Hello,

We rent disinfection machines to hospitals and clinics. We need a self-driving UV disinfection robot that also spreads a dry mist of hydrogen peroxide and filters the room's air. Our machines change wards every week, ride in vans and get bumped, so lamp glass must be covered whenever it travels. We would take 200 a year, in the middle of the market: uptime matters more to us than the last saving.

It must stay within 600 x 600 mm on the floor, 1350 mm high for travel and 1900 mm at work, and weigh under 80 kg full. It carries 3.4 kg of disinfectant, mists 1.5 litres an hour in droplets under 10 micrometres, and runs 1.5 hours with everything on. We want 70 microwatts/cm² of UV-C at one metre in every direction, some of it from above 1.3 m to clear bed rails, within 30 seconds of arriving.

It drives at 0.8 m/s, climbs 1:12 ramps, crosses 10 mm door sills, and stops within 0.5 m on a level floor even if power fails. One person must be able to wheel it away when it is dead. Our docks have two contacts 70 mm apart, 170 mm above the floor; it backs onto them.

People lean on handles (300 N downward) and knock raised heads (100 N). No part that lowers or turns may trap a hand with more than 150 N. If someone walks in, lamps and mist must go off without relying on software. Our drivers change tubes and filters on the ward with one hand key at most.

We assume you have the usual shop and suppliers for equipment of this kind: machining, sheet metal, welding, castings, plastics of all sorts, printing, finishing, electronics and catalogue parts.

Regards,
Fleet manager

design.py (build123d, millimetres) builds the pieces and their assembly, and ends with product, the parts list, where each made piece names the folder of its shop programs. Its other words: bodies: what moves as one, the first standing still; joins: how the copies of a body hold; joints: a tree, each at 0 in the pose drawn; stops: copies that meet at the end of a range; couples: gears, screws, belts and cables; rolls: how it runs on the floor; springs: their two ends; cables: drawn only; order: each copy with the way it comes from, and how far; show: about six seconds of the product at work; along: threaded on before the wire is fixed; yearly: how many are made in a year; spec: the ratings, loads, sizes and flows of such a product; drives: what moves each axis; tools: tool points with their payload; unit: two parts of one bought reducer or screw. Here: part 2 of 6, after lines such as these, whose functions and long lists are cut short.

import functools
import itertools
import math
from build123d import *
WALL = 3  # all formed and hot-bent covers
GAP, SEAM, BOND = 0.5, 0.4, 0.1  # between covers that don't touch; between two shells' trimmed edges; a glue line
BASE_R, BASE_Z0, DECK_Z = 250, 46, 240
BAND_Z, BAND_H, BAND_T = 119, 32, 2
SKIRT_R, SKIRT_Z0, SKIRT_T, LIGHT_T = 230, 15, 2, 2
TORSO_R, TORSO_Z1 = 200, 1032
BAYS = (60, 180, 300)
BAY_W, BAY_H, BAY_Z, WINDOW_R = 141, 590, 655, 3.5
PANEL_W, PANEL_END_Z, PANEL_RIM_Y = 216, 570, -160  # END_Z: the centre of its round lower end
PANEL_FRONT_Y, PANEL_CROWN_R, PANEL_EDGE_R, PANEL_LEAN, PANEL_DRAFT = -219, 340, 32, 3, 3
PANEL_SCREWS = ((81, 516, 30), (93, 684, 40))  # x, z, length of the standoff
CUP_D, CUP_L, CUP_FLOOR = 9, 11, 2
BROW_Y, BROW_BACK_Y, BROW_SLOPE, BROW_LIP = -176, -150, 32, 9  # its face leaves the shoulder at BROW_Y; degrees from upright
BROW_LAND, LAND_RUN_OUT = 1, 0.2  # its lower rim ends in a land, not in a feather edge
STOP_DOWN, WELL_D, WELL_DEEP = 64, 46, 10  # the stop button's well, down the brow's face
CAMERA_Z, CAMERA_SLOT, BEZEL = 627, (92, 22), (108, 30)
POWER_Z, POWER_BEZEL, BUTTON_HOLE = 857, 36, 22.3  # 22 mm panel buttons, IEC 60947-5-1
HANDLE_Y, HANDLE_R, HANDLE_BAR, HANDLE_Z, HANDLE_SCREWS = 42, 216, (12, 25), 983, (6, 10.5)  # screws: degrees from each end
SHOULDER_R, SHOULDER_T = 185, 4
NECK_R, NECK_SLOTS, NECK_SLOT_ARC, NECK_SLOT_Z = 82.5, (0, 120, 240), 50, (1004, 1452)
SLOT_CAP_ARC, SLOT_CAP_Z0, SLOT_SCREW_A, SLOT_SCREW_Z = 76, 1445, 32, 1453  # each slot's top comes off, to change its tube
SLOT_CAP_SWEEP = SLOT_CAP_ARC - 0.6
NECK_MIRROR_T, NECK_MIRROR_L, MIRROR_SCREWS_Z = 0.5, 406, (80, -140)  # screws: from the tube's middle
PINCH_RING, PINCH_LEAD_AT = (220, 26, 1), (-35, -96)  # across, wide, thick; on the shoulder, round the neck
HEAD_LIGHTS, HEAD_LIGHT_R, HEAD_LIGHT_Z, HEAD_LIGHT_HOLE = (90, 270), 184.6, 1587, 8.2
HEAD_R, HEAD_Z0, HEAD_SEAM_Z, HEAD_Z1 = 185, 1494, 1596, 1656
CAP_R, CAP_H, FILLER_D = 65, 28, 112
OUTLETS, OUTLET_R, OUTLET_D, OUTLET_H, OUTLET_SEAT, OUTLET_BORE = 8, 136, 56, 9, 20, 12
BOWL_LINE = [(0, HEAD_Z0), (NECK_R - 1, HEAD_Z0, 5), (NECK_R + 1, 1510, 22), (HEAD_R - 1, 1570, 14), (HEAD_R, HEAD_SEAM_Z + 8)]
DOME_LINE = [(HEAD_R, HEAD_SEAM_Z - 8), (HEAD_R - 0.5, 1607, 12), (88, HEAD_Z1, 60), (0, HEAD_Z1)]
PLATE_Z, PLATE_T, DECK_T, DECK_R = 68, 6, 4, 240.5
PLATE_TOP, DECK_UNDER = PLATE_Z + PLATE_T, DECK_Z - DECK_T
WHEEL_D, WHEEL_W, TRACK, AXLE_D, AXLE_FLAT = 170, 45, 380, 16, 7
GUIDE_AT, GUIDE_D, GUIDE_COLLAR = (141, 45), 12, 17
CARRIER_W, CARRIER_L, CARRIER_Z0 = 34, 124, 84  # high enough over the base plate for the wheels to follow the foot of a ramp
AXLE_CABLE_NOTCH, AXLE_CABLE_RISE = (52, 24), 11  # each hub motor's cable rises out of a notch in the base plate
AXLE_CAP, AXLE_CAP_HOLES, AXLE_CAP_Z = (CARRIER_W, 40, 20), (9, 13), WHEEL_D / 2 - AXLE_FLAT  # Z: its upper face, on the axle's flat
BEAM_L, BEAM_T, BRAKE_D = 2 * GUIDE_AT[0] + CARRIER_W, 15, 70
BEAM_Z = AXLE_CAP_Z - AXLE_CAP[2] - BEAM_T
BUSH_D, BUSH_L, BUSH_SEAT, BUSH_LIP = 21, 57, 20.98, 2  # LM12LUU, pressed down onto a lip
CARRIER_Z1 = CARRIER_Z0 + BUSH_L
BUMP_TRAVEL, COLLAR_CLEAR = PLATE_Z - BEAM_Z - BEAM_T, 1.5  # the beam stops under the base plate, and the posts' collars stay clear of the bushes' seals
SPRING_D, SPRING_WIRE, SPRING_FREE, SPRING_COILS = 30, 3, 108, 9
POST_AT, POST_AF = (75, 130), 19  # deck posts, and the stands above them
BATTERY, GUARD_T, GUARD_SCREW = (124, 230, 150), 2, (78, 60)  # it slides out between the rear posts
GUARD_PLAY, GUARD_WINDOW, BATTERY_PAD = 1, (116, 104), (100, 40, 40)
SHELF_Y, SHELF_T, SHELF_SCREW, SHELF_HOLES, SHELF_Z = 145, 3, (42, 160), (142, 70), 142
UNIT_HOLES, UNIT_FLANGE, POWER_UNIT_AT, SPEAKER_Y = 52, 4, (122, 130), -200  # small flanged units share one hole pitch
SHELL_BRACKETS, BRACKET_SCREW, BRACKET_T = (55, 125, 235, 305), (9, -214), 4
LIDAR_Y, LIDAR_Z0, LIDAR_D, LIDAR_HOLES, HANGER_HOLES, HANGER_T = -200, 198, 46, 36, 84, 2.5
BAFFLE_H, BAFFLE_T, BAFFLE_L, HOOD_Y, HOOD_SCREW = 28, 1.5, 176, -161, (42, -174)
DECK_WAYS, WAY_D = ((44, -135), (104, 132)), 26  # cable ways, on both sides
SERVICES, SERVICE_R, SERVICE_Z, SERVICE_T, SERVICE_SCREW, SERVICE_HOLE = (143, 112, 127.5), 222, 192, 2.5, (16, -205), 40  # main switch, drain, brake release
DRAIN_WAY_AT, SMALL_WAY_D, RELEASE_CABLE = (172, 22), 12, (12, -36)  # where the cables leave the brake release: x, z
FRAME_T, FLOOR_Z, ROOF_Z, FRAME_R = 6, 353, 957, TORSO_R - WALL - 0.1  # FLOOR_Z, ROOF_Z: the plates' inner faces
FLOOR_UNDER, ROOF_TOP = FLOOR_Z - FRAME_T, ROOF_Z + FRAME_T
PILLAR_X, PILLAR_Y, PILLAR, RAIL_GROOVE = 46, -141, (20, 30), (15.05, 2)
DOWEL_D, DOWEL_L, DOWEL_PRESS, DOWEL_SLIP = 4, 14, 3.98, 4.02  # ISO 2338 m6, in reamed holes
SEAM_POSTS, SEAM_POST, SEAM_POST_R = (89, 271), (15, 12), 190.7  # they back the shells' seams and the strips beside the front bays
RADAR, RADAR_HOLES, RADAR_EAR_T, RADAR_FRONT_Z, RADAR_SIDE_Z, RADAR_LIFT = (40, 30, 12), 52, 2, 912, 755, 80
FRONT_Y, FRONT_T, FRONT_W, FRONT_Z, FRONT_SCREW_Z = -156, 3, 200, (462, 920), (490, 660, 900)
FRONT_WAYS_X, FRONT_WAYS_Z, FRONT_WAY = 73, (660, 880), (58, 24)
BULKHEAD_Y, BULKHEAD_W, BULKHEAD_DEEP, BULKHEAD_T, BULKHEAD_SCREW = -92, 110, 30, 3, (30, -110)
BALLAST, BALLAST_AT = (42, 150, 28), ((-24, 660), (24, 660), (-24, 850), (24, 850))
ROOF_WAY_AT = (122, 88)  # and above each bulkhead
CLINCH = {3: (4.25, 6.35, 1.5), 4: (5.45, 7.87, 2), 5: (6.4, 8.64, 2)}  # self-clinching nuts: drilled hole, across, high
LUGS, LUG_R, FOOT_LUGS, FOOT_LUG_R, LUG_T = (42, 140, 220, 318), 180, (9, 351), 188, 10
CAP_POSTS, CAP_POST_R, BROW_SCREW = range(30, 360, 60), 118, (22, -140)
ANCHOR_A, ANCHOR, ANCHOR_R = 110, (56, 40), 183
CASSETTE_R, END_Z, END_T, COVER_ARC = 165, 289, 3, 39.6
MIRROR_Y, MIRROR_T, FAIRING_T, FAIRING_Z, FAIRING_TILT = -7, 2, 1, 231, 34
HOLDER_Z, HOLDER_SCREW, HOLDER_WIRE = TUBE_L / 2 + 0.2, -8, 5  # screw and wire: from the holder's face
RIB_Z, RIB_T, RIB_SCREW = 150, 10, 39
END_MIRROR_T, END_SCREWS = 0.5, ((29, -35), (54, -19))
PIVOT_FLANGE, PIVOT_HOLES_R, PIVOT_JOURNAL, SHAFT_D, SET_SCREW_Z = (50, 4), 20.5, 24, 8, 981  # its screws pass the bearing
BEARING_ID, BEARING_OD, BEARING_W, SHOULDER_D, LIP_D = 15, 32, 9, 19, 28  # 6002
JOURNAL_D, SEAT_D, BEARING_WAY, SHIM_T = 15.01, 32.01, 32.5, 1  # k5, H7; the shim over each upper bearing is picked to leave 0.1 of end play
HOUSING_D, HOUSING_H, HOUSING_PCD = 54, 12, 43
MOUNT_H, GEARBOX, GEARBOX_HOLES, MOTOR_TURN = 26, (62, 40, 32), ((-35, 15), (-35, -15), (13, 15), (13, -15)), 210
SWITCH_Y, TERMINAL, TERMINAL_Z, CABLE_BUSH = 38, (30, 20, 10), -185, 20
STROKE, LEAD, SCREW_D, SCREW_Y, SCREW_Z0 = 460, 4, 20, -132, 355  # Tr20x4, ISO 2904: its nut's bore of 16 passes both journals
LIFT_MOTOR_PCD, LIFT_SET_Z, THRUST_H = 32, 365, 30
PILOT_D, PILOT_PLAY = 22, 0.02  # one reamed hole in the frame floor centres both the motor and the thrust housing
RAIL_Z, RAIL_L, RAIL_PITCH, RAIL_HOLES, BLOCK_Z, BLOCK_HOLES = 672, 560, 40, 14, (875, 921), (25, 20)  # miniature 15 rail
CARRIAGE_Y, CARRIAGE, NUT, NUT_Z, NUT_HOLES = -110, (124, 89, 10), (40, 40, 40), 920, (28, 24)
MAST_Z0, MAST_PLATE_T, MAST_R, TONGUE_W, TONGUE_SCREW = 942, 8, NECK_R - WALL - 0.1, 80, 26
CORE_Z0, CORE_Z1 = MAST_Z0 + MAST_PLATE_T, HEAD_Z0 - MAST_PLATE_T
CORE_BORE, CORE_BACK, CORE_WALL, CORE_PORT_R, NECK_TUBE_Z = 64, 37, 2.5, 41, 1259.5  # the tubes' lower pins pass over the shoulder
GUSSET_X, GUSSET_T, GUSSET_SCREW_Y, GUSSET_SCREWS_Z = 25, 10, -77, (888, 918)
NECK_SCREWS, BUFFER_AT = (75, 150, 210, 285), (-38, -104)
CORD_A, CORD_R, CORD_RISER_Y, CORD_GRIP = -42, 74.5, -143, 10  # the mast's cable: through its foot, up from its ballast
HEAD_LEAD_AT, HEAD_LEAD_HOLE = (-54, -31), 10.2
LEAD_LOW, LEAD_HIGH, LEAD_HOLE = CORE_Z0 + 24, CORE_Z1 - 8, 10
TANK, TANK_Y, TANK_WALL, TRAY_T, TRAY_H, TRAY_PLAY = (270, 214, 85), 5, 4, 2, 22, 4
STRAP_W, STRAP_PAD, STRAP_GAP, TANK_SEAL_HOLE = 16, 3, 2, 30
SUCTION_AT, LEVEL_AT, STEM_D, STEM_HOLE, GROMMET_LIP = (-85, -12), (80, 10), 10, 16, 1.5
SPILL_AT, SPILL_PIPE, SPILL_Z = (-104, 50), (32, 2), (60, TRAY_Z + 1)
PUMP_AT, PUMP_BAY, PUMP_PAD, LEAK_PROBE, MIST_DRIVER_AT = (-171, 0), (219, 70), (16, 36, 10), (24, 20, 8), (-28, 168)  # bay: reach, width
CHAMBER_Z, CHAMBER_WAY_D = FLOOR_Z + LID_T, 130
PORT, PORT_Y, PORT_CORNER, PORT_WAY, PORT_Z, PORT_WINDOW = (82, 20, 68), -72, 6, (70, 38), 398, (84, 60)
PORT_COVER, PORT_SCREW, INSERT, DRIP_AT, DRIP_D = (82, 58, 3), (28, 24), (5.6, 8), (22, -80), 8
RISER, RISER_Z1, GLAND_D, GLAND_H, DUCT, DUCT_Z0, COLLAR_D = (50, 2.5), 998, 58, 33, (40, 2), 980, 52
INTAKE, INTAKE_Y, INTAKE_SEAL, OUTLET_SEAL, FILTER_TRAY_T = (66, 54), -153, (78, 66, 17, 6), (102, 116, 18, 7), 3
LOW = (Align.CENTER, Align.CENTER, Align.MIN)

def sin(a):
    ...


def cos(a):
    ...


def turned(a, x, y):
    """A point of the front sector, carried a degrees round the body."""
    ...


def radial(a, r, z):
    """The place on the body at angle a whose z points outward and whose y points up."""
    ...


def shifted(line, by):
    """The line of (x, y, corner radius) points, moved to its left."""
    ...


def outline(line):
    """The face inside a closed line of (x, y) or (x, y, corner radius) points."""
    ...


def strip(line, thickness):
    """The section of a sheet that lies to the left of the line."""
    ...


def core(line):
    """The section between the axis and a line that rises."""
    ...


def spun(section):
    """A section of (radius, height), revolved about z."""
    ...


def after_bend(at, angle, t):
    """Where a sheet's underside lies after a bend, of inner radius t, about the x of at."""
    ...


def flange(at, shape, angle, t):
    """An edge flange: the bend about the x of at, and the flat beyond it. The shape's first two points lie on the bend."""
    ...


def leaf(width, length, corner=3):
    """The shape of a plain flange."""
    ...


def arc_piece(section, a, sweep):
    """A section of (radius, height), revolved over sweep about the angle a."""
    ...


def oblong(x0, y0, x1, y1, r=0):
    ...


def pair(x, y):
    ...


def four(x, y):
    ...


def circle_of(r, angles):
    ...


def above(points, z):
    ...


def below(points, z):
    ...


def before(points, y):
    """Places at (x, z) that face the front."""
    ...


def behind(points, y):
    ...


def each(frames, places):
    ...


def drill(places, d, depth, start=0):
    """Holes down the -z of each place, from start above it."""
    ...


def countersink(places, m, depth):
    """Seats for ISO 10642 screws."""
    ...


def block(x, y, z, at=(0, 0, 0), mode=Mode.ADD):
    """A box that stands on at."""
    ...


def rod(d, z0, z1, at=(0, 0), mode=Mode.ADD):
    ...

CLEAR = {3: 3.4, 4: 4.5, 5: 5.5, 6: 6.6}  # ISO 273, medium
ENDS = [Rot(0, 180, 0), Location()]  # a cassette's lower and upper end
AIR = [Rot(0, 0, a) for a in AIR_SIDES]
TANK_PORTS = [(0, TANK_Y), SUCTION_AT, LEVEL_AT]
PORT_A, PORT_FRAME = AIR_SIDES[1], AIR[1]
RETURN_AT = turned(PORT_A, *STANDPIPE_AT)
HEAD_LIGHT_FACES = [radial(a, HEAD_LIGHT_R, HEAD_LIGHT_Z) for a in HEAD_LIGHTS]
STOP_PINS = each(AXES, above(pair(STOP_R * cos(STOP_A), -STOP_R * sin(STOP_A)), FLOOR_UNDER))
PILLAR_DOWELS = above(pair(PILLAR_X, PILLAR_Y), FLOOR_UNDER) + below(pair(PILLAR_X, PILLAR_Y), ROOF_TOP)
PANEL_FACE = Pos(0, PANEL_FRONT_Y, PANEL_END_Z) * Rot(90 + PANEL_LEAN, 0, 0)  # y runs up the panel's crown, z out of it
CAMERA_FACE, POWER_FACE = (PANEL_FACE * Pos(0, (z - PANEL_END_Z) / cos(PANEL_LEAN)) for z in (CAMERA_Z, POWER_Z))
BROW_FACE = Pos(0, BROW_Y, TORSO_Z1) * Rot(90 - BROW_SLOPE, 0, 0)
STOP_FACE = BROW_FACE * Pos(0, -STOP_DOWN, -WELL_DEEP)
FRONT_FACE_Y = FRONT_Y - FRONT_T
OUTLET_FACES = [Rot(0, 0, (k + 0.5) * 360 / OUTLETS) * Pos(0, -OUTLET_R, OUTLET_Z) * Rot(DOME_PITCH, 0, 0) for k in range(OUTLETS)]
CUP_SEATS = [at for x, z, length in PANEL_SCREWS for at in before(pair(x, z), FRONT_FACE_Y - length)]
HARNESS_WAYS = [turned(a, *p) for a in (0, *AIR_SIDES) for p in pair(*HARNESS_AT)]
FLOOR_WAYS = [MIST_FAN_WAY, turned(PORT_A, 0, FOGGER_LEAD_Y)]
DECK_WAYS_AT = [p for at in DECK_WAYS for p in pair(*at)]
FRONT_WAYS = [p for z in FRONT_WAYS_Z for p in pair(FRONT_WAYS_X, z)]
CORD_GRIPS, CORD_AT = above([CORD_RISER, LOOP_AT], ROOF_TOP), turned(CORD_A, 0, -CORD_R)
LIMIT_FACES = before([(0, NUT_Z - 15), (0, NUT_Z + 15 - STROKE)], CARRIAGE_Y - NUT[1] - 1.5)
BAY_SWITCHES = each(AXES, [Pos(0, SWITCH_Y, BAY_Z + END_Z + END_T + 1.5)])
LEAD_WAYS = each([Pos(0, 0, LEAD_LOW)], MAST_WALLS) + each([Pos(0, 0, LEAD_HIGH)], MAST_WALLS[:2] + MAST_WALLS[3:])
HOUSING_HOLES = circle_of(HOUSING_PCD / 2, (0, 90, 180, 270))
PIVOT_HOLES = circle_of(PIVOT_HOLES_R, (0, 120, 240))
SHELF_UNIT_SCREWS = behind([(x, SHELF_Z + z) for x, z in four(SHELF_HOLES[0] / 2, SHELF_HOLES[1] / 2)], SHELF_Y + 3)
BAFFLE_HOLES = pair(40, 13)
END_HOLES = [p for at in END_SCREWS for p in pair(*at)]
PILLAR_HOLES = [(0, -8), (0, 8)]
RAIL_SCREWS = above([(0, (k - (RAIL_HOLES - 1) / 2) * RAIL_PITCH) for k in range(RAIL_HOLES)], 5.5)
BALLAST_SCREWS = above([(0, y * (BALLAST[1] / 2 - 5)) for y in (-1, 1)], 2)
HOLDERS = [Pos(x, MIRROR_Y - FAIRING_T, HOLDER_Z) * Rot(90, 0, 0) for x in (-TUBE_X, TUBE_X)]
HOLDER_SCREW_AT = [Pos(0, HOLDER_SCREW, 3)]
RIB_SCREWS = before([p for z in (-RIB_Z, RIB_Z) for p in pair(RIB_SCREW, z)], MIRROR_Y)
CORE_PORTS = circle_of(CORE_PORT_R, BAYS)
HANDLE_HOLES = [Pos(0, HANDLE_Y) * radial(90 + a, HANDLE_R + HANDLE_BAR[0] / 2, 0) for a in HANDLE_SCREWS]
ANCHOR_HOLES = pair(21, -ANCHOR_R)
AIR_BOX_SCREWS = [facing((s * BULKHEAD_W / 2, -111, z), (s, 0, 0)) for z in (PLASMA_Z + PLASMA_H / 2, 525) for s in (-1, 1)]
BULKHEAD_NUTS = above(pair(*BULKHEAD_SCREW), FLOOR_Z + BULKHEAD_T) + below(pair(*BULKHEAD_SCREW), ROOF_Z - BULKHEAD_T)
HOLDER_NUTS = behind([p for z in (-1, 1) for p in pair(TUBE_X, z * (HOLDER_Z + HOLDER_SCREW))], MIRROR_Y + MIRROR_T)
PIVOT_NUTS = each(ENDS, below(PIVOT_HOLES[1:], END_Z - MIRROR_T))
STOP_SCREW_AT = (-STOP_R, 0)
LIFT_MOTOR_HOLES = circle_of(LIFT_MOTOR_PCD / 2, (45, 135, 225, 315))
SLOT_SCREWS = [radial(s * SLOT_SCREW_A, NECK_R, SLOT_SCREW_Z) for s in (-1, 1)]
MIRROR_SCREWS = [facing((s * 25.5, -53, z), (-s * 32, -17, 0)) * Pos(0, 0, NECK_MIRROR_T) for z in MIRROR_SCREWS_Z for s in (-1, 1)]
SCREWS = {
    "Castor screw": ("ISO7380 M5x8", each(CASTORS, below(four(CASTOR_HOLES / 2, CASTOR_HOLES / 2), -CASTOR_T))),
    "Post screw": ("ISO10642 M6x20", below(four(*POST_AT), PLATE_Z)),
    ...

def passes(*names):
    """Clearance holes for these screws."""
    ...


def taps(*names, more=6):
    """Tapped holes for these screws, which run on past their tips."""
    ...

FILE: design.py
def make_skirt():
    with BuildPart() as skirt:
        add(arc_piece(oblong(SKIRT_R - SKIRT_T, SKIRT_Z0, SKIRT_R, PLATE_TOP), 0, 359.9))
    return skirt.part


@functools.cache
def panel_body(inset=0, back=PANEL_RIM_Y):
    """The bulge of panel and brow: drafted sides round a U, a crown that leans out, and a round edge between them."""
    with BuildPart() as crown:
        with Locations(PANEL_FACE * Pos(0, 200, -PANEL_CROWN_R)):
            Cylinder(PANEL_CROWN_R - inset, 1000, rotation=(90, 0, 0))
    with BuildPart() as body:
        with BuildSketch(Plane.XZ.offset(-back)):
            with Locations((0, PANEL_END_Z + 270)):
                SlotCenterToCenter(540, PANEL_W - 2 * inset + 2 * (back - PANEL_RIM_Y) * sin(PANEL_DRAFT), rotation=90)
        extrude(amount=130, taper=PANEL_DRAFT)
        add(crown.part, mode=Mode.INTERSECT)
        fillet(body.edges().filter_by(lambda e: e.bounding_box().max.Y < back - 5), PANEL_EDGE_R - inset)
    return body.part


def make_panel():
    with BuildPart() as panel:
        add(panel_body())
        add(panel_body(WALL, BROW_BACK_Y), mode=Mode.SUBTRACT)
        split(bisect_by=Plane(BROW_FACE).offset(-BROW_LIP), keep=Keep.BOTTOM)
        split(bisect_by=Plane.XY.offset(TORSO_Z1 - BROW_LIP), keep=Keep.BOTTOM)
        with BuildSketch(Plane.XZ.offset(200)):
            with Locations((0, CAMERA_Z)):
                SlotOverall(*CAMERA_SLOT, rotation=90)
        extrude(amount=40, mode=Mode.SUBTRACT)
        drill([POWER_FACE], BUTTON_HOLE, 10, 1)
        drill(CUP_SEATS, CUP_D, 0, 30)
    return panel.part


def brow_side(inset, r):
    """What lies under the shoulder and the brow's face, seen from the side."""
    line = [(BROW_Y - 150 * sin(BROW_SLOPE), TORSO_Z1 - 150 * cos(BROW_SLOPE)), (BROW_Y, TORSO_Z1, r + inset), (-100, TORSO_Z1)]
    with BuildPart() as side:
        extrude(Plane.YZ * outline(shifted(line, -inset) + [(-100, 880)]), 150, both=True)
    return side.part


def brow_hollow():
    with BuildPart() as hollow:
        add(panel_body(WALL, BROW_BACK_Y + 5))
        add(brow_side(SHOULDER_T, 16 - SHOULDER_T), mode=Mode.INTERSECT)
    return hollow.part


def stop_well():
    with BuildPart() as well:
        with Locations(STOP_FACE):
            Cone(WELL_D / 2, WELL_D / 2 + 1, WELL_DEEP + 1, align=LOW)
    return well.part


def brow_feather():
    """What the land takes off the lower rim, square to the brow's face. It runs out round the corners, where the rim is blunt."""
    rim, high = Plane(BROW_FACE).offset(-BROW_LIP), BROW_LAND + LAND_RUN_OUT / cos(BROW_SLOPE + PANEL_LEAN)
    bulge = panel_body(-LAND_RUN_OUT, BROW_BACK_Y).solid().split(rim.offset(high), Keep.BOTTOM)
    curve = Wire(bulge.faces().filter_by(rim)[0].edges().filter_by(GeomType.LINE, reverse=True))
    line = [tuple(rim.to_local_coords(curve @ (k / 40)))[:2] for k in range(41)]
    with BuildPart() as feather:
        with BuildSketch(rim):
            with BuildLine():
                Spline(*line)
                Polyline(line[0], *[(2 * x, -PANEL_W) for x, _ in (line[0], line[-1])], line[-1])
            make_face()
        extrude(amount=WALL, both=True)
    return feather.part


def make_brow():
    with BuildPart() as brow:
        add(panel_body(0, BROW_BACK_Y))
        add(brow_side(0, 16), mode=Mode.INTERSECT)
        add(brow_side(BROW_LIP, 0), mode=Mode.SUBTRACT)
        add(brow_hollow(), mode=Mode.SUBTRACT)
        add(brow_feather(), mode=Mode.SUBTRACT)
        with Locations(STOP_FACE * Pos(0, 0, -WALL)):  # the wall of the stop button's well
            Cone(WELL_D / 2 + 2.5, WELL_D / 2 + 3.5, WELL_DEEP + 1, align=LOW)
        add(stop_well(), mode=Mode.SUBTRACT)
        drill([STOP_FACE], BUTTON_HOLE, 10)
        block(2, 4, 4, (PANEL_W / 2 - 0.4, BROW_BACK_Y - 2, TORSO_Z1 - BROW_LIP))  # land for the gate
    return brow.part


def make_brow_tongue():
    """Bonded under the brow; the shoulder cap is screwed to it."""
    with BuildPart() as tongue:
        extrude(Pos(0, 0, TORSO_Z1 - SHOULDER_T) * oblong(-32, BROW_Y + 10, 32, BROW_SCREW[1] + 10, 4), LUG_T, dir=(0, 0, -1))
        taps("Brow screw")
    return tongue.part


def make_camera_bezel():
    with BuildPart() as bezel:
        with BuildSketch():
            SlotOverall(*BEZEL, rotation=90)
        extrude(amount=3, taper=25)
        with BuildSketch():
            SlotOverall(CAMERA_SLOT[0] - 1, CAMERA_SLOT[1] - 0.2, rotation=90)
        extrude(amount=-WALL)
        with BuildSketch():
            SlotOverall(CAMERA_SLOT[0] - 5, CAMERA_SLOT[1] - 4, rotation=90)
        extrude(amount=5, both=True, mode=Mode.SUBTRACT)
    return bezel.part


def make_screw_cup():
    with BuildPart() as cup:
        rod(CUP_D - 0.1, 0, CUP_L)
        rod(6, CUP_FLOOR, CUP_L, mode=Mode.SUBTRACT)
        rod(CLEAR[3], 0, CUP_L, mode=Mode.SUBTRACT)
    return cup.part


def make_shoulder_cap():
    with BuildPart() as cap:
        with BuildSketch(Plane.XY.offset(TORSO_Z1 - SHOULDER_T)):
            Circle(SHOULDER_R)
            Circle(NECK_R + 1.5, mode=Mode.SUBTRACT)
            with Locations((0, BROW_BACK_Y + GAP - 50)):
                Rectangle(400, 100, mode=Mode.SUBTRACT)
        extrude(amount=SHOULDER_T)
        countersink(SCREWS["Shoulder screw"][1] + SCREWS["Brow screw"][1], 4, SHOULDER_T)
        drill(above([PINCH_LEAD_AT], TORSO_Z1), 6, SHOULDER_T)
    return cap.part


def make_neck_wiper():
    with BuildPart() as wiper:
        rod(2 * NECK_R + 22, 0, 3)
        rod(2 * NECK_R - 0.6, 0, 3, mode=Mode.SUBTRACT)  # presses on the neck
    return wiper.part


def lug(r):
    """Bonded inside a shell, and screwed down at this radius."""
    with BuildPart() as tab:
        with BuildSketch():
            Circle(TORSO_R - WALL)
            with Locations((0, -r - 11)):
                RectangleRounded(24, 38, 4, mode=Mode.INTERSECT)
        extrude(amount=LUG_T)
        drill([Pos(0, -r, LUG_T)], CLEAR[4], LUG_T)
    return tab.part


def make_shell_lug():
    return lug(LUG_R)


def make_foot_lug():
    """Its screw lies in front of the board, so that a driver reaches it down the panel's opening."""
    return lug(FOOT_LUG_R)


def make_handle():
    thick, high = HANDLE_BAR
    with BuildPart() as handle:
        add(Pos(0, HANDLE_Y) * arc_piece(oblong(HANDLE_R - thick / 2, -high / 2, HANDLE_R + thick / 2, high / 2, 2), 180, 180))
        drill(each([Rot(0, turn, 0) for turn in (0, 180)], HANDLE_HOLES), CLEAR[6], 20, 1)
    return handle.part


def make_handle_foot():
    """Fills the wedge between the handle's end and the torso."""
    thick, high = HANDLE_BAR
    outer = HANDLE_R + thick / 2
    with BuildPart() as foot:
        with BuildSketch():
            with Locations((0, HANDLE_Y)):
                Circle(HANDLE_R - thick / 2)
            add(oblong(150, HANDLE_Y, 240, HANDLE_Y + 52), mode=Mode.INTERSECT)
            add(outline([(190, HANDLE_Y), (outer, HANDLE_Y), (outer, HANDLE_Y - 14, 14), (202, HANDLE_Y - 30), (190, HANDLE_Y - 30)]))
            Circle(TORSO_R, mode=Mode.SUBTRACT)
            with Locations((HANDLE_R - thick / 2 + 2, HANDLE_Y + 2)):  # relief for the bar's corner
                Circle(3.3, mode=Mode.SUBTRACT)
        extrude(amount=high / 2, both=True)
        drill(HANDLE_HOLES, CLEAR[6], 60)
    return foot.part


def make_handle_anchor():
    with BuildPart() as anchor:
        with BuildSketch():
            Circle(FRAME_R)
            add(oblong(-ANCHOR[0] / 2, -210, ANCHOR[0] / 2, 9 - ANCHOR_R, 3), mode=Mode.INTERSECT)
        extrude(amount=ANCHOR[1] / 2, both=True)
        drill(each([Rot(0, 0, -ANCHOR_A)], HANDLE_HOLES), 6, 80)
        drill(above(ANCHOR_HOLES, ANCHOR[1] / 2), CLEAR[5], ANCHOR[1])
    return anchor.part


def make_neck_cover():
    with BuildPart() as cover:
        add(arc_piece(oblong(NECK_R - WALL, MAST_Z0 - 5, NECK_R, HEAD_Z0), 0, 359.8))
        for a in NECK_SLOTS:
            add(arc_piece(oblong(70, NECK_SLOT_Z[0], 90, NECK_SLOT_Z[1]), a, NECK_SLOT_ARC), mode=Mode.SUBTRACT)
            add(arc_piece(oblong(70, SLOT_CAP_Z0, 90, HEAD_Z0 + 1), a, SLOT_CAP_ARC), mode=Mode.SUBTRACT)
        add(arc_piece(oblong(70, MAST_Z0 - 6, 90, CORE_Z0 + GAP), 0, 64), mode=Mode.SUBTRACT)  # for the mast foot's tongue
        passes("Neck screw")
    return cover.part


def make_slot_cap():
    """With it off and the mast up, a neck tube turns a quarter and comes straight out."""
    with BuildPart() as cap:
        add(arc_piece(oblong(NECK_R - WALL, SLOT_CAP_Z0 + SEAM, NECK_R, HEAD_Z0 - SEAM), 0, SLOT_CAP_SWEEP))
        add(arc_piece(oblong(70, NECK_SLOT_Z[0], 90, NECK_SLOT_Z[1]), 0, NECK_SLOT_ARC), mode=Mode.SUBTRACT)
        countersink(SLOT_SCREWS, 3, WALL + 1)
    return cap.part


def make_neck_rib():
    """Bonded inside the neck cover between two slots, whose caps are screwed to it."""
    reach = 60 - SLOT_SCREW_A
    with BuildPart() as rib:
        add(arc_piece(oblong(NECK_R - WALL - 8, -RIB_T / 2, NECK_R - WALL, RIB_T / 2), 0, 2 * reach + 6))
        drill([radial(s * reach, NECK_R, 0) for s in (-1, 1)], 3, 12)
    return rib.part


def make_head_bowl():
    with BuildPart() as bowl:
        add(spun(strip(BOWL_LINE, WALL)))
        split(bisect_by=Plane.XY.offset(HEAD_SEAM_Z - SEAM / 2), keep=Keep.BOTTOM)
        rod(DUCT[0] + 0.2, HEAD_Z0, HEAD_Z0 + WALL, mode=Mode.SUBTRACT)
        drill(above([HEAD_LEAD_AT], HEAD_Z0 + WALL), HEAD_LEAD_HOLE, WALL)
        drill(HEAD_LIGHT_FACES, HEAD_LIGHT_HOLE, 6, 1)
        passes("Head screw")
    return bowl.part


def make_head_dome():
    with BuildPart() as dome:
        add(spun(strip(DOME_LINE, WALL)))
        split(bisect_by=Plane.XY.offset(HEAD_SEAM_Z))
        rod(FILLER_D, HEAD_Z1 - 10, HEAD_Z1, mode=Mode.SUBTRACT)
        drill(OUTLET_FACES, OUTLET_SEAT, 8, 1)
    return dome.part


OUTLET_LINE = [(OUTLET_BORE / 2, -6), (OUTLET_SEAT / 2 - 0.05, -6), (OUTLET_SEAT / 2 - 0.05, 0), (OUTLET_D / 2, 0),
               (OUTLET_D / 2 - 2, OUTLET_H, 3), (OUTLET_BORE / 2, OUTLET_H)]


def make_mist_outlet():
    return spun(outline(OUTLET_LINE))


def make_filler_cap():
    spigot = FILLER_D / 2 - 0.1
    with BuildPart() as cap:
        add(spun(strip([(CAP_R, 0), (CAP_R - 1, CAP_H, 6), (0, CAP_H)], 2)))
        leg = [(spigot - 3, -8), (spigot - 0.2, -8), (spigot + 0.8, -WALL - 1.4), (spigot, -WALL), (spigot, CAP_H - 1), (spigot - 3, CAP_H - 1)]
        for a in (0, 120, 240):  # sprung legs whose barbs are ramped both ways, for a pull of about 30 N
            add(arc_piece(outline(leg), a, 30))
    return cap.part


# ---- Chassis
def make_base_plate():
    with BuildPart() as plate:
        with BuildSketch(Plane.XY.offset(PLATE_Z)):
            Circle(SKIRT_R - SKIRT_T)
            with Locations(*pair(TRACK / 2 + 22, 0)):  # wheel wells
                RectangleRounded(100, WHEEL_D + 12, 6, mode=Mode.SUBTRACT)
            with Locations(*pair(GUIDE_AT[0] + 10, 0)):  # the axle caps dip through
                RectangleRounded(CARRIER_W + 28, 58, 4, mode=Mode.SUBTRACT)
            with Locations(*pair(GUIDE_AT[0] - CARRIER_W / 2, 0)):
                RectangleRounded(*AXLE_CABLE_NOTCH, 4, mode=Mode.SUBTRACT)
            with Locations((0, SPEAKER_Y)):
                Circle(14, mode=Mode.SUBTRACT)
            with Locations(SPILL_AT):
                Circle(SPILL_PIPE[0] / 2 + 1, mode=Mode.SUBTRACT)
        extrude(amount=PLATE_T)
        countersink(SCREWS["Post screw"][1], 6, PLATE_T)
        drill(SCREWS["Guide foot screw"][1], 7, PLATE_T)  # the play lets the posts line up with their bushes
        taps("Castor screw", "Guard screw", "Shelf screw", "Power unit screw", "Bracket screw")
    return plate.part


def make_deck():
    with BuildPart() as deck:
        with BuildSketch(Plane.XY.offset(DECK_UNDER)):
            Circle(DECK_R)
            with Locations((0, LIDAR_Y), (0, SCREW_Y)):  # lidar, lift motor
                Circle(LIDAR_D / 2 + 1, mode=Mode.SUBTRACT)
            with Locations(*DECK_WAYS_AT):
                Circle(WAY_D / 2, mode=Mode.SUBTRACT)
            with Locations(SPILL_AT):
                Circle(SPILL_PIPE[0] / 2 + 1, mode=Mode.SUBTRACT)
            with Locations(DRAIN_WAY_AT):
                Circle(SMALL_WAY_D / 2, mode=Mode.SUBTRACT)
        extrude(amount=DECK_T)
        passes("Guide top screw", "Stand stud")
        taps("Hanger screw", "Baffle screw", "Hood screw", "Strap screw", "Deck unit screw", "Hung unit screw", "Service screw")
    return deck.part


def hex_post(length):
    with BuildPart() as post:
        with BuildSketch():
            RegularPolygon(POST_AF / 2, 6, major_radius=False)
        extrude(amount=length)
        drill(above([(0, 0)], length) + below([(0, 0)], 0), 6, 20)
    return post.part


def make_deck_post():
    return hex_post(DECK_UNDER - PLATE_TOP)


def make_torso_stand():
    return hex_post(FLOOR_UNDER - DECK_Z)


GUIDE_L, GUIDE_RUN = DECK_UNDER - PLATE_TOP, CARRIER_Z1 + BUSH_LIP + BUMP_TRAVEL + COLLAR_CLEAR - PLATE_TOP
GUIDE_LINE = [(GUIDE_D / 2 - 0.51, 0), (GUIDE_D / 2 - 0.01, 0.5), (GUIDE_D / 2 - 0.01, GUIDE_RUN), (GUIDE_COLLAR / 2, GUIDE_RUN),
              (GUIDE_COLLAR / 2, GUIDE_L - 0.5), (GUIDE_COLLAR / 2 - 0.5, GUIDE_L)]  # g6 in the ball bush


def make_guide_post():
    with BuildPart() as post:
        add(spun(core(GUIDE_LINE)))
        drill(above([(0, 0)], GUIDE_L) + below([(0, 0)], 0), 6, 18)
    return post.part


def carrier_side():
    """The wheel carrier's outline in y and z: two bush towers, and a seat that lets the axle down when its cap is off."""
    r, boss, wide = AXLE_D / 2, AXLE_CAP_Z + 0.3, AXLE_CAP[1] / 2
    half = [(r, WHEEL_D / 2 + r, r), (r, boss, 0.5), (wide, boss, 2), (wide + 6, CARRIER_Z0, 6.5),
            (CARRIER_L / 2, CARRIER_Z0, 2), (CARRIER_L / 2, CARRIER_Z1, 2), (28, CARRIER_Z1, 2), (28, 106, 7)]
    return outline(half + [(-y, z, r) for y, z, r in half[::-1]])


def make_wheel_carrier():
    with BuildPart() as carrier:
        extrude(Plane.YZ * carrier_side(), CARRIER_W / 2, both=True)
        towers = above([(0, -GUIDE_AT[1]), (0, GUIDE_AT[1])], CARRIER_Z1)
        drill(towers, BUSH_SEAT, BUSH_L - BUSH_LIP)
        drill(towers, GUIDE_D + 4, BUSH_L)
        drill(below(four(*AXLE_CAP_HOLES), AXLE_CAP_Z), 5, 15)
    return carrier.part


def make_axle_cap():
    """Clamps the axle by its flat, which takes the motor's torque."""
    with BuildPart() as cap:
        block(*AXLE_CAP)
        drill(above(four(*AXLE_CAP_HOLES), AXLE_CAP[2]), CLEAR[5], AXLE_CAP[2])
    return cap.part


def make_axle_beam():
    with BuildPart() as beam:
        block(BEAM_L, AXLE_CAP[1], BEAM_T, (0, 0, BEAM_Z))
        passes("Axle screw")
    return beam.part


def make_service_bracket():
    """Hangs from the deck behind a hole in the rear shell, which so comes off without the main switch, the drain and the brake release."""
    t = SERVICE_T
    with BuildPart() as bracket:
        extrude(Plane.XZ.offset(SERVICE_R) * outline([(-25, SERVICE_Z - 25, 4), (25, SERVICE_Z - 25, 4), (25, DECK_UNDER - 2 * t), (-25, DECK_UNDER - 2 * t)]), t, dir=(0, 1, 0))
        add(flange(Pos(0, -SERVICE_R, DECK_UNDER - 2 * t) * Rot(-90, 0, 0) * Rot(0, 0, 180), leaf(50, 20), 90, t))
        drill([radial(0, SERVICE_R, SERVICE_Z)], BUTTON_HOLE, t)
        drill(above(pair(*SERVICE_SCREW), DECK_UNDER), CLEAR[4], t)
    return bracket.part


def make_wheel_spring():
    return tube(SPRING_D, SPRING_WIRE, DECK_UNDER - CARRIER_Z1)


def tube(d, wall, length):
    with BuildPart() as pipe:
        rod(d, 0, length)
        rod(d - 2 * wall, 0, length, mode=Mode.SUBTRACT)
    return pipe.part


def hat(inside, high, reach, t, width):
    """A strap that stands on z = 0 with two feet; inside and high are the room under it."""
    with BuildPart() as strap:
        line = [(-reach, 0), (-inside / 2, 0, 2 * t), (-inside / 2, high, t), (inside / 2, high, t), (inside / 2, 0, 2 * t), (reach, 0)]
        extrude(Plane.XZ * strip(line, t), width / 2, both=True)
    return strap.part


def make_battery_guard():
    """The pack slides between two of them, under their lips; the shelves' foam pads hold its ends."""
    side, high, t = BATTERY[0] / 2 + GUARD_PLAY, BATTERY[2] + GUARD_PLAY, GUARD_T
    with BuildPart() as guard:
        extrude(Plane.XZ * strip([(side - 20, high), (side, high, t), (side, 0, 2 * t), (GUARD_SCREW[0] + 9, 0)], t), GUARD_SCREW[1] + 20, both=True)
        with BuildSketch(Plane.YZ.offset(side)):
            with Locations((0, high / 2)):
                RectangleRounded(*GUARD_WINDOW, 12)
        extrude(amount=t, both=True, mode=Mode.SUBTRACT)
        drill(above(four(*GUARD_SCREW), t), CLEAR[4], t)
    return guard.part


def make_electronics_shelf():
    t = SHELF_T
    with BuildPart() as shelf:
        extrude(Plane.XZ.offset(-SHELF_Y) * oblong(-78, PLATE_TOP + 2 * t, 78, 200, 3), t, dir=(0, -1, 0))
        add(flange(Pos(0, SHELF_Y - t, PLATE_TOP + 2 * t) * Rot(-90, 0, 0), leaf(104, 22), 90, t))
        drill(above(pair(*SHELF_SCREW), PLATE_TOP + t), CLEAR[4], t)
        drill(SHELF_UNIT_SCREWS, 3, 6)
    return shelf.part


def make_shell_bracket():
    t, face = BRACKET_T, BASE_R - BAND_T - WALL - 0.15
    with BuildPart() as bracket:
        extrude(Pos(0, 0, PLATE_TOP) * outline([(-17, -206, 3), (-17, -222, 3), (-8, -230), (-8, 2 * t - face), (8, 2 * t - face), (8, -230), (17, -222, 3), (17, -206, 3)]), t, dir=(0, 0, 1))
        add(flange(Pos(0, 2 * t - face, PLATE_TOP) * Rot(0, 0, 180), leaf(16, BAND_Z + 9 - PLATE_TOP - 2 * t), 90, t))
        drill(above(pair(*BRACKET_SCREW), PLATE_TOP + t), CLEAR[4], t)
        drill([radial(0, face, BAND_Z)], 4, t)
    return bracket.part


def make_lidar_hanger():
    with BuildPart() as hanger:
        add(hat(56, DECK_UNDER - LIDAR_Z0, HANGER_HOLES / 2 + 8, HANGER_T, 36))
        drill(above(pair(HANGER_HOLES / 2, 0), HANGER_T), CLEAR[3], HANGER_T)
        drill(below(pair(LIDAR_HOLES / 2, 0), DECK_UNDER - LIDAR_Z0), CLEAR[3], HANGER_T)
    return hanger.part


def make_slot_baffle():
    t = BAFFLE_T
    with BuildPart() as baffle:
        extrude(Plane.XZ * oblong(-BAFFLE_L / 2, 2 * t, BAFFLE_L / 2, BAFFLE_H), t, dir=(0, 1, 0))
        for x, y in BAFFLE_HOLES:
            add(flange(Pos(x, 0, 2 * t) * Rot(-90, 0, 0), leaf(22, y + 4), 90, t))
        drill(above(BAFFLE_HOLES, t), CLEAR[4], t)
    return baffle.part


def make_lidar_hood():
    """The white niche that the lidar stands in."""
    t = BAFFLE_T
    with BuildPart() as hood:
        extrude(Plane.XZ.offset(-HOOD_Y) * oblong(-62, DECK_Z + 2 * t, 62, DECK_Z + BAFFLE_H), t, dir=(0, -1, 0))
        foot = [(-62, 0), (62, 0), (62, 66, 3), (24, 74, 60), (-24, 74, 60), (-62, 66, 3)]
        add(flange(Pos(0, HOOD_Y, DECK_Z + 2 * t) * Rot(90, 0, 0) * Rot(0, 0, 180), foot, 90, t))
        drill([Pos(0, LIDAR_Y, DECK_Z + t)], LIDAR_D + 2, t)
        passes("Hood screw")
    return hood.part


# ---- Torso frame
def make_frame_floor():
    with BuildPart() as floor:
        with BuildSketch(Plane.XY.offset(FLOOR_UNDER)):
            Circle(FRAME_R)
            Circle(CHAMBER_WAY_D / 2, mode=Mode.SUBTRACT)
            with Locations(*circle_of(CASSETTE_R, BAYS)):
                Circle(BEARING_WAY / 2, mode=Mode.SUBTRACT)
            with Locations(*FLOOR_WAYS):
                Circle(SMALL_WAY_D / 2, mode=Mode.SUBTRACT)
            with Locations(*[turned(PORT_A, *at) for at in pair(*DRIP_AT)]):  # drips from the port fall to the tray
                Circle(DRIP_D / 2, mode=Mode.SUBTRACT)
            with Locations((0, SCREW_Y)):
                Circle(PILOT_D / 2, mode=Mode.SUBTRACT)
            with Locations(*HARNESS_WAYS):
                Circle(WAY_D / 2, mode=Mode.SUBTRACT)
            with Locations(*each(AIR, [Pos(0, INTAKE_Y)])):  # air inlets
                RectangleRounded(*INTAKE, 8, mode=Mode.SUBTRACT)
        extrude(amount=FRAME_T)
        passes("Stand screw", "Pillar foot screw", "Seam foot screw", "Bulkhead foot screw", "Lift motor screw")
        drill(PILLAR_DOWELS[:2], DOWEL_SLIP, 0, FRAME_T)
        drill(STOP_PINS, DOWEL_PRESS, 0, FRAME_T)
        taps("Lower housing screw", "Thrust housing screw", "Tie rod", "Lug screw", "Hem screw", more=4)
        drill(above([BUFFER_AT], FLOOR_Z), 6, FRAME_T)
    return floor.part


def make_frame_roof():
    with BuildPart() as roof:
        with BuildSketch(Plane.XY.offset(ROOF_Z)):
            Circle(FRAME_R)
            Circle(NECK_R + 4, mode=Mode.SUBTRACT)
            add(oblong(-PANEL_W / 2 - 2, -220, PANEL_W / 2 + 2, PANEL_RIM_Y + 1, 4), mode=Mode.SUBTRACT)  # room for the panel and the stop button
            with Locations(*circle_of(CASSETTE_R, BAYS), (0, SCREW_Y)):
                Circle(BEARING_WAY / 2, mode=Mode.SUBTRACT)
            with Locations(*pair(*ROOF_WAY_AT)):
                Circle(WAY_D / 2, mode=Mode.SUBTRACT)
        extrude(amount=FRAME_T)
        passes("Pillar top screw", "Seam top screw", "Bulkhead top screw", "Chain hanger screw")
        taps("Upper housing screw", "Cassette motor screw", "Anchor screw", "Lug screw")
        drill(PILLAR_DOWELS[2:], DOWEL_SLIP, 0, FRAME_T)
        drill(above(circle_of(CAP_POST_R, CAP_POSTS), ROOF_TOP), 4, FRAME_T)
        drill(BAY_SWITCHES, 8, 0, 30)
        drill(CORD_GRIPS, CORD_GRIP, FRAME_T)
    return roof.part

def make_pillar():
    """Carries a rail in the groove on its back, and the front plate on its face. A dowel locates each end."""
    with BuildPart() as pillar:
        block(PILLAR[0], PILLAR[1] + RAIL_GROOVE[1], ROOF_Z - FLOOR_Z, (0, RAIL_GROOVE[1] / 2, FLOOR_Z))
        block(*RAIL_GROOVE, ROOF_Z - FLOOR_Z, (0, (PILLAR[1] + RAIL_GROOVE[1]) / 2, FLOOR_Z), Mode.SUBTRACT)
        drill([Pos(0, 0, ROOF_Z)] + below([(0, 0)], FLOOR_Z), DOWEL_PRESS, DOWEL_L - FRAME_T + 2)
        drill(above(PILLAR_HOLES, ROOF_Z) + below(PILLAR_HOLES, FLOOR_Z), 5, 15)
        drill(each(behind([(0, RAIL_Z)], PILLAR[1] / 2 - 5.5), RAIL_SCREWS), 3, 10)
        drill(before([(0, z) for z in FRONT_SCREW_Z], -PILLAR[1] / 2), 5, 14)
    return pillar.part


def make_seam_post():
    with BuildPart() as post:
        block(*SEAM_POST, ROOF_Z - FLOOR_Z, (0, 0, FLOOR_Z))
        drill([Pos(0, 0, ROOF_Z)] + below([(0, 0)], FLOOR_Z), 4, 14)
    return post.part


def port_face(y, wide, high, corner):
    """An upright oblong in line with the mist chamber's port."""
    return Plane.XZ.offset(-y) * oblong(-wide / 2, PORT_Z - high / 2, wide / 2, PORT_Z + high / 2, corner)


def make_bulkhead():
    t, half = BULKHEAD_T, BULKHEAD_W / 2
    with BuildPart() as bulkhead:
        channel = [(half, BULKHEAD_Y - BULKHEAD_DEEP), (half, BULKHEAD_Y, 2 * t), (-half, BULKHEAD_Y, 2 * t), (-half, BULKHEAD_Y - BULKHEAD_DEEP)]
        extrude(Pos(0, 0, FLOOR_Z + 2 * t) * strip(channel, t), ROOF_Z - FLOOR_Z - 4 * t, dir=(0, 0, 1))
        for z, turn in (FLOOR_Z + 2 * t, 180), (ROOF_Z - 2 * t, 0):
            add(flange(Pos(0, BULKHEAD_Y, z) * Rot(90, 0, 0) * Rot(0, 0, turn), leaf(84, 22), 90, t))
        extrude(port_face(BULKHEAD_Y, *PORT_WINDOW, 4), t, dir=(0, -1, 0), mode=Mode.SUBTRACT)
        drill(before(pair(RADAR_HOLES / 2, RADAR_SIDE_Z), BULKHEAD_Y - t), 3, t)
        drill(BULKHEAD_NUTS, CLINCH[5][0], t)
        drill(each(before(BALLAST_AT, BULKHEAD_Y - t), BALLAST_SCREWS), 3, 6)
        drill(AIR_BOX_SCREWS, CLEAR[4], t)
    return bulkhead.part


def make_front_plate():
    with BuildPart() as plate:
        with BuildSketch(Plane.XZ.offset(-FRONT_Y)):
            add(oblong(-FRONT_W / 2, FRONT_Z[0], FRONT_W / 2, FRONT_Z[1], 6))
            with Locations(*FRONT_WAYS):  # cable ways
                SlotOverall(*FRONT_WAY, rotation=90, mode=Mode.SUBTRACT)
        extrude(amount=FRONT_T)
        passes("Front plate screw", "Camera screw")
        taps("Board screw")
        drill(before([p for x, z, _ in PANEL_SCREWS for p in pair(x, z)] + pair(RADAR_HOLES / 2, RADAR_FRONT_Z), FRONT_FACE_Y), 3, FRONT_T)
        drill(LIMIT_FACES, 8.5, 0, 20)
    return plate.part


HOUSING_BORE = [(SEAT_D / 2 + 0.5, 0), (SEAT_D / 2, 0.5), (SEAT_D / 2, BEARING_W), (LIP_D / 2, BEARING_W), (LIP_D / 2, HOUSING_H)]
HOUSING_LINE = [(HOUSING_D / 2 - 0.5, 0), (HOUSING_D / 2, 0.5), (HOUSING_D / 2, HOUSING_H - 0.5), (HOUSING_D / 2 - 0.5, HOUSING_H)]


def make_bearing_housing():
    with BuildPart() as housing:
        add(spun(outline(HOUSING_LINE + HOUSING_BORE[::-1])))
        drill(above(HOUSING_HOLES, HOUSING_H), CLEAR[4], HOUSING_H)
    return housing.part


THRUST_BORE = [(r, THRUST_H - z) for r, z in HOUSING_BORE] + [(JOURNAL_D / 2 + 1, THRUST_H - HOUSING_H), (JOURNAL_D / 2 + 1, -3)]
THRUST_LINE = [((PILOT_D - PILOT_PLAY) / 2 - 0.5, -3), ((PILOT_D - PILOT_PLAY) / 2, -2.5), ((PILOT_D - PILOT_PLAY) / 2, 0), (HOUSING_D / 2 - 0.5, 0),
               (HOUSING_D / 2, 0.5), (HOUSING_D / 2, THRUST_H - 0.5), (HOUSING_D / 2 - 0.5, THRUST_H)]


def make_thrust_housing():
    """Carries the lead screw's lower bearing. Its spigot shares a bore with the motor's pilot."""
    with BuildPart() as housing:
        add(spun(outline(THRUST_LINE + THRUST_BORE)))
        drill(above(HOUSING_HOLES, THRUST_H), CLEAR[4], THRUST_H)
        drill(below(LIFT_MOTOR_HOLES, 0), 8, 5)  # over the motor's screws
        drill([radial(45, HOUSING_D / 2, LIFT_SET_Z - FLOOR_Z)], 6, HOUSING_D / 2)  # reaches the set screw
    return housing.part


# ---- Lamp cassette
def cover_disc(inset):
    """The circle that a cassette's cover lies on."""
    with BuildSketch() as disc:
        with Locations((0, -CASSETTE_R)):
            Circle(TORSO_R - inset)
    return disc.face()


def make_cassette_end():
    with BuildPart() as end:
        with BuildSketch():
            add(outline([(-66, 50), (-66, -19, 6), (-20, -47, 12), (20, -47, 12), (66, -19, 6), (66, 50)]))
            add(cover_disc(WALL + 0.2), mode=Mode.INTERSECT)
            Circle(CABLE_BUSH / 2, mode=Mode.SUBTRACT)
        extrude(amount=END_T)
        drill(above(PIVOT_HOLES[:1], END_T), 4, END_T)
        drill(above(PIVOT_HOLES[1:], END_T), CLEAR[4], END_T)
        drill(above([STOP_SCREW_AT], END_T), 5, END_T)
        drill(above(END_HOLES, END_T), 3, END_T)
    return end.part


def make_end_mirror():
    """Lines the end plate on the lamps' side; four screws hold its rim."""
    with BuildPart() as liner:
        extrude(outline([(-65, -11, 1), (-65, -19, 6), (-20, -46.5, 12), (20, -46.5, 12), (65, -19, 6), (65, -11, 1)]), END_MIRROR_T, dir=(0, 0, 1))
        drill(above(END_HOLES, END_MIRROR_T), CLEAR[3], END_MIRROR_T)
        drill(above(PIVOT_HOLES[:1], END_MIRROR_T), CLEAR[5], END_MIRROR_T)
    return liner.part


def make_reflector():
    t, half = MIRROR_T, END_Z - 2 * MIRROR_T
    with BuildPart() as reflector:
        extrude(strip([(-65, 16), (-48, MIRROR_Y, 2 * t), (48, MIRROR_Y, 2 * t), (65, 16)], t), half, both=True)
        for end in ENDS:
            for x in (-21, 21):  # tabs for the end plate and the pivot
                add(flange(end * Pos(x, MIRROR_Y, half) * Rot(-90, 0, 0) * Rot(0, 0, 180), leaf(28, 22), 90, t))
        drill(PIVOT_NUTS, CLINCH[4][0], t)
        drill(HOLDER_NUTS, CLINCH[3][0], t)
        drill(each(each(ENDS, HOLDERS), [Pos(0, HOLDER_WIRE)]), 7, 5)
        drill(RIB_SCREWS, CLEAR[3], t)
    return reflector.part


def make_fairing():
    """The faceted mirror at each end of the tubes. Its tab lies under the lamp holders."""
    t, root, tip, long = FAIRING_T, 42, 18, 65
    seat = Pos(0, MIRROR_Y, FAIRING_Z) * Rot(90, 0, 0)
    slope, splay, edge = after_bend(seat, FAIRING_TILT, t), math.degrees(math.atan2(root - tip, long)), math.hypot(root - tip, long)
    with BuildPart() as fairing:
        extrude(seat * oblong(-root, -28, root, 0), t, dir=(0, -1, 0))
        add(flange(seat, [(-root, 0), (root, 0), (tip, long), (-tip, long)], FAIRING_TILT, t))
        for side in (-1, 1):  # cheeks
            cheek = [(-side * 7, 0), (-side * (edge - 4), 0), (-side * 44, 30, 2)]
            add(flange(slope * Pos(side * root, 0) * Rot(0, 0, -side * (90 - splay)), cheek, -60, t))
        drill(each(HOLDERS, HOLDER_SCREW_AT), CLEAR[3], 5)
        drill(each(HOLDERS, [Pos(0, HOLDER_WIRE)]), 6, 2)
    return fairing.part


def make_lamp_cover():
    with BuildPart() as cover:
        add(Pos(0, -CASSETTE_R) * arc_piece(oblong(TORSO_R - WALL, 2 - BAY_H / 2, TORSO_R, BAY_H / 2 - 2), 180, COVER_ARC))
    return cover.part


def make_cover_rib():
    with BuildPart() as rib:
        with BuildSketch():
            add(oblong(-45, MIRROR_Y + MIRROR_T, 45, 50))
            add(cover_disc(WALL), mode=Mode.INTERSECT)
            with Locations((0, 12)):  # for the lamp leads
                SlotOverall(62, 16, mode=Mode.SUBTRACT)
        extrude(amount=RIB_T / 2, both=True)
        drill(before(pair(RIB_SCREW, 0), MIRROR_Y + MIRROR_T), 3, 12)
    return rib.part


PIVOT_SEAT = ROOF_TOP - BAY_Z - END_Z - END_T  # from the flange's face to the bearing
PIVOT_L = PIVOT_SEAT + PIVOT_JOURNAL
PIVOT_LINE = [(PIVOT_FLANGE[0] / 2, 0), (PIVOT_FLANGE[0] / 2, PIVOT_FLANGE[1]), (SHOULDER_D / 2, PIVOT_FLANGE[1]), (SHOULDER_D / 2, PIVOT_SEAT),
              (JOURNAL_D / 2, PIVOT_SEAT), (JOURNAL_D / 2, PIVOT_L - 0.5), (JOURNAL_D / 2 - 0.5, PIVOT_L)]


def make_pivot():
    """Hollow: the lower one takes the lamp cable, the upper one the motor's shaft."""
    with BuildPart() as pivot:
        add(spun(core(PIVOT_LINE)))
        rod(SHAFT_D, 0, PIVOT_L, mode=Mode.SUBTRACT)
        drill(above(PIVOT_HOLES, PIVOT_FLANGE[1]), CLEAR[4], PIVOT_FLANGE[1])
        drill([radial(90 + MOTOR_TURN, BEARING_ID / 2, SET_SCREW_Z - ROOF_TOP + PIVOT_SEAT)], 4, BEARING_ID / 2, 1)
    return pivot.part


def mount_plan():
    return oblong(-42, -21, 21, 21, 4)


def make_motor_mount():
    with BuildPart() as mount:
        extrude(mount_plan(), MOUNT_H)
        rod(SEAT_D, 0, SHIM_T + BEARING_W, mode=Mode.SUBTRACT)
        rod(LIP_D, 0, MOUNT_H, mode=Mode.SUBTRACT)
        drill(above(GEARBOX_HOLES, MOUNT_H), CLEAR[4], MOUNT_H)
        drill([radial(90, 21, SET_SCREW_Z - ROOF_TOP)], 8, 21)  # reaches the set screw
    return mount.part


# ---- Mast
def make_carriage_plate():
    wide, high, t = CARRIAGE
    with BuildPart() as plate:
        extrude(Plane.XZ.offset(-CARRIAGE_Y) * oblong(-wide / 2, MAST_Z0 - high, wide / 2, MAST_Z0, 3), t, dir=(0, 1, 0))
        passes("Block screw", "Nut screw", "Gusset screw")
        taps("Tongue screw", "Chain shoe screw", more=4)
    return plate.part


def make_gusset():
    """Two of them carry a push on the head from the mast's foot into the carriage. The step clears the mist chamber."""
    back, tip, low = CARRIAGE_Y + CARRIAGE[2], GUSSET_SCREW_Y + 7, GUSSET_SCREWS_Z[0] - 10
    with BuildPart() as gusset:
        side = [(back, MAST_Z0), (back, low), (back + 16, low, 3), (back + 16, MAST_Z0 - 38, 6), (tip, MAST_Z0 - 24, 3), (tip, MAST_Z0)]
        extrude(Plane.YZ * outline(side), GUSSET_T / 2, both=True)
        drill(above([(0, GUSSET_SCREW_Y)], MAST_Z0), 5, 16)
        drill(before([(0, GUSSET_SCREWS_Z[0])], back), 5, 20)
        drill(before([(0, GUSSET_SCREWS_Z[1])], back), 5, 15)
    return gusset.part


def make_mast_foot():
    with BuildPart() as foot:
        with BuildSketch(Plane.XY.offset(MAST_Z0)):
            Circle(MAST_R)
            add(oblong(-TONGUE_W / 2, CARRIAGE_Y - 4, TONGUE_W / 2, 0, 4))
            Circle(GLAND_D / 2 + 1.5, mode=Mode.SUBTRACT)
            with Locations(Rot(0, 0, CORD_A) * Pos(0, -CORD_R - 5)):  # for the cable
                SlotCenterToCenter(10, 8, rotation=90, mode=Mode.SUBTRACT)
        extrude(amount=MAST_PLATE_T)
        countersink(SCREWS["Gusset top screw"][1], 5, MAST_PLATE_T)
        passes("Tongue screw", "Core foot screw")
        taps("Neck screw", more=4)
    return foot.part


def make_mast_top():
    with BuildPart() as top:
        rod(2 * MAST_R, CORE_Z1, HEAD_Z0)
        rod(COLLAR_D + 0.4, CORE_Z1, HEAD_Z0, mode=Mode.SUBTRACT)
        rod(18, CORE_Z1, HEAD_Z0, HEAD_LEAD_AT, Mode.SUBTRACT)  # round the gland's nut
        for a in NECK_SLOTS:  # room for the upper lamp holders
            room = outline([(-12.5, 0.5 - CORE_BACK, 0.5), (-12.5, -72.5, 12.4), (12.5, -72.5, 12.4), (12.5, 0.5 - CORE_BACK, 0.5)])
            extrude(Rot(0, 0, a) * Pos(0, 0, CORE_Z1) * room, MAST_PLATE_T, dir=(0, 0, 1), mode=Mode.SUBTRACT)
        countersink(SCREWS["Core top screw"][1], 5, MAST_PLATE_T)
        taps("Head screw")
    return top.part


CHANNEL_LINE = [(-34, -69), (-17, -CORE_BACK, 4), (17, -CORE_BACK, 4), (34, -69)]


def make_neck_mirror():
    with BuildPart() as liner:
        extrude(strip(CHANNEL_LINE[::-1], NECK_MIRROR_T), NECK_MIRROR_L / 2, both=True)
        drill(MIRROR_SCREWS, CLEAR[3], 1, 1)
    return liner.part


def core_section():
    """The mast's extrusion: a bore for the mist duct, three lamp channels, and three screw bosses."""
    with BuildSketch() as section:
        Circle(CORE_BORE / 2 + CORE_WALL)
        for a in NECK_SLOTS:
            add(Rot(0, 0, a) * strip(CHANNEL_LINE, CORE_WALL))
            add(Rot(0, 0, a) * oblong(-15, 1 - CORE_BACK, 15, -28))
        with Locations(*CORE_PORTS):
            Circle(5.5)
        with Locations(*[Rot(0, 0, a) * Pos(0, 4 - CORE_PORT_R) for a in BAYS]):
            Rectangle(11, 8)
        Circle(CORE_BORE / 2, mode=Mode.SUBTRACT)
    return section.face()


def make_mast_core():
    with BuildPart() as mast:
        extrude(Pos(0, 0, CORE_Z0) * core_section(), CORE_Z1 - CORE_Z0, dir=(0, 0, 1))
        taps("Core foot screw", "Core top screw", "Neck holder screw", more=4)
        taps("Mirror screw", more=0)
        drill(LEAD_WAYS, LEAD_HOLE, 1, CORE_WALL + 1)
    return mast.part


# ---- Mist
def tub(plan, high, edge, draft):
    """A drafted, round-edged body that rises from its widest outline on z = 0."""
    with BuildPart() as body:
        with BuildSketch():
            add(plan)
        extrude(amount=high, taper=draft)
        fillet(body.edges().group_by(Axis.Z)[-1], edge)
    return body.part


def tank_body(inset=0):
    x, y = TANK[0] / 2 - inset, TANK[1] / 2 - inset
    with BuildPart() as body:
        add(tub(oblong(-x, -y, x, y, 36 - inset), TANK[2] / 2 - inset, 12 - inset, 1.5))
        mirror(about=Plane.XY)
    return body.part


def make_tank():
    with BuildPart() as tank:
        add(tank_body())
        add(tank_body(TANK_WALL), mode=Mode.SUBTRACT)
        drill([Pos(RETURN_AT[0], RETURN_AT[1] - TANK_Y, TANK[2] / 2)], TANK_SEAL_HOLE, 10)
        drill(above([(x, y - TANK_Y) for x, y in TANK_PORTS], TANK[2] / 2), STEM_HOLE, 10)
    return tank.part


def tray_body(inset=0, more=0):
    """The drip tray upside down, with its bay for the pump; more lengthens it past its rim."""
    x, y = (size / 2 + TRAY_PLAY + TRAY_T for size in TANK[:2])
    reach, (y0, y1) = PUMP_BAY[0], (TANK_Y + s * PUMP_BAY[1] / 2 for s in (-1, 1))
    rim = [(x, 0), (x, y, 42), (-x, y, 42), (-x, y1, 6), (-reach, y1, 20), (-reach, y0, 20), (-x, y0, 6), (-x, -y, 42), (x, -y, 42), (x, 0)]
    return Pos(0, 0, -more) * tub(outline(shifted(rim, inset - more * sin(2))[1:-1]), TRAY_H - inset + more, 12 - inset, 2)
